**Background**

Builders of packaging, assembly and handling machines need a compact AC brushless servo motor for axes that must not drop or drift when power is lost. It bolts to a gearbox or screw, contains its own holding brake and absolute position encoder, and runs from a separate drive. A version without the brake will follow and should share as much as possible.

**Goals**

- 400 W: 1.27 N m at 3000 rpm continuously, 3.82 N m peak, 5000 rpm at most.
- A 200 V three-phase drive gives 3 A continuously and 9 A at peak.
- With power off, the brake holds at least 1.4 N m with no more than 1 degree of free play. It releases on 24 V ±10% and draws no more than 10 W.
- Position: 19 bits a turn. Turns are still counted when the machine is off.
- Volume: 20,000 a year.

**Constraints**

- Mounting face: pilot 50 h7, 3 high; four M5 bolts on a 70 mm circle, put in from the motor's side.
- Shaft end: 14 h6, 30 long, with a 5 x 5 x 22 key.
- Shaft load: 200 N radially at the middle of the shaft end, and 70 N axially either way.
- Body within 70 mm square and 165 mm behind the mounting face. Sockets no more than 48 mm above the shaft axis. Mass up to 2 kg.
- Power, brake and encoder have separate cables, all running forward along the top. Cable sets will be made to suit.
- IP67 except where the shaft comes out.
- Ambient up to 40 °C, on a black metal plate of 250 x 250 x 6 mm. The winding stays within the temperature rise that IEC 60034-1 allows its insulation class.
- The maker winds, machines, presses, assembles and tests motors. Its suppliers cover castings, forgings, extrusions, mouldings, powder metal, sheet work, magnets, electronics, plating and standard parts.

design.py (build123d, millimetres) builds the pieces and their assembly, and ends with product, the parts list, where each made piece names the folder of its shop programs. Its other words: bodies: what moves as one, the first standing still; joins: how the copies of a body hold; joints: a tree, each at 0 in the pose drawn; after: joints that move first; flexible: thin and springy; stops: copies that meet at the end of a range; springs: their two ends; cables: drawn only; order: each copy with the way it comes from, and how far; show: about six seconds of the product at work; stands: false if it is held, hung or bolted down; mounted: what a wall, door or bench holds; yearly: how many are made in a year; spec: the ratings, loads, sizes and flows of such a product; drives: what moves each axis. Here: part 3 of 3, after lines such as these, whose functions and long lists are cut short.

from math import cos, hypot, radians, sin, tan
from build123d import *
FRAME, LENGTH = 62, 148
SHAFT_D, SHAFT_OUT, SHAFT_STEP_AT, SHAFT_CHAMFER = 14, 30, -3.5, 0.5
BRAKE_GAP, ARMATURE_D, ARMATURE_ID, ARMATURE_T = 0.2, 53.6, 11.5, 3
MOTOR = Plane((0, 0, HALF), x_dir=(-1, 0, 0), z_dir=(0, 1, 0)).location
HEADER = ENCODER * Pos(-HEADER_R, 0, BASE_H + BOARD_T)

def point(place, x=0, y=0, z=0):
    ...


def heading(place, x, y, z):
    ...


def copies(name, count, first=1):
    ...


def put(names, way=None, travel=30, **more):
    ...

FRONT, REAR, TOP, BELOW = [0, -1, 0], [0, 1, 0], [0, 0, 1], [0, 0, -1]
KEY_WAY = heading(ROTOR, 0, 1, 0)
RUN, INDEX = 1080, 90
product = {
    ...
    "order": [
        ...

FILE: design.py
        put("Cover gasket-1", REAR, 30), put("Plug-1", heading(HEADER, 1, 0, 0), 8), put("@cover", REAR, 35), put(copies("Cover screw", 4), REAR, 35),
        put("Power gasket-1", TOP, 10), put("@power socket", TOP, 15), put(copies("Power socket screw", 2), TOP, 15),
        put("Grommet-1", TOP, 15), put("Brake socket O-ring-1", TOP, 10), put("@brake socket", TOP, 15), *[put(name, TOP, 15) for name in copies("@Brake socket screw", 2)],
        put("Key-1", KEY_WAY, 10), put("Label-1", [-1, 0, 0], 10), put("Label-2", [1, 0, 0], 10),
    ],
    "show": [
        {"move": {"brake": BRAKE_GAP}, "seconds": 0.4},
        {"move": {"shaft": INDEX}, "seconds": 0.6}, {"move": {"shaft": 2 * INDEX}, "seconds": 0.6},
        {"move": {"shaft": RUN}, "seconds": 2}, {"move": {"shaft": 0}, "seconds": 2},
        {"move": {"brake": 0}, "seconds": 0.4},
    ],
    "stands": False,
    "mounted": ["Front flange-1"],
    "spec": {
        "size": [FRAME, LENGTH + SHAFT_OUT, None],
        "grams": 1650,
        "volts": 200,  # of the winding; the brake's 24 V and the encoder's 5 V come in at their own sockets
        "watts": 400,
        "ip": 67,  # but for the gap round the shaft
        "mates": [["Front flange-1", "PCD 70"]],
        "loads": [
            {"on": "Shaft-1", "newtons": 200, "way": [0, 0, -1], "at": point(MOTOR, z=-SHAFT_OUT / 2)},
            {"on": "Shaft-1", "newtons": 70, "way": REAR, "at": point(MOTOR, z=-SHAFT_OUT)},
            {"joint": "shaft", "newton_metres": 3.82},
        ],
    },
}
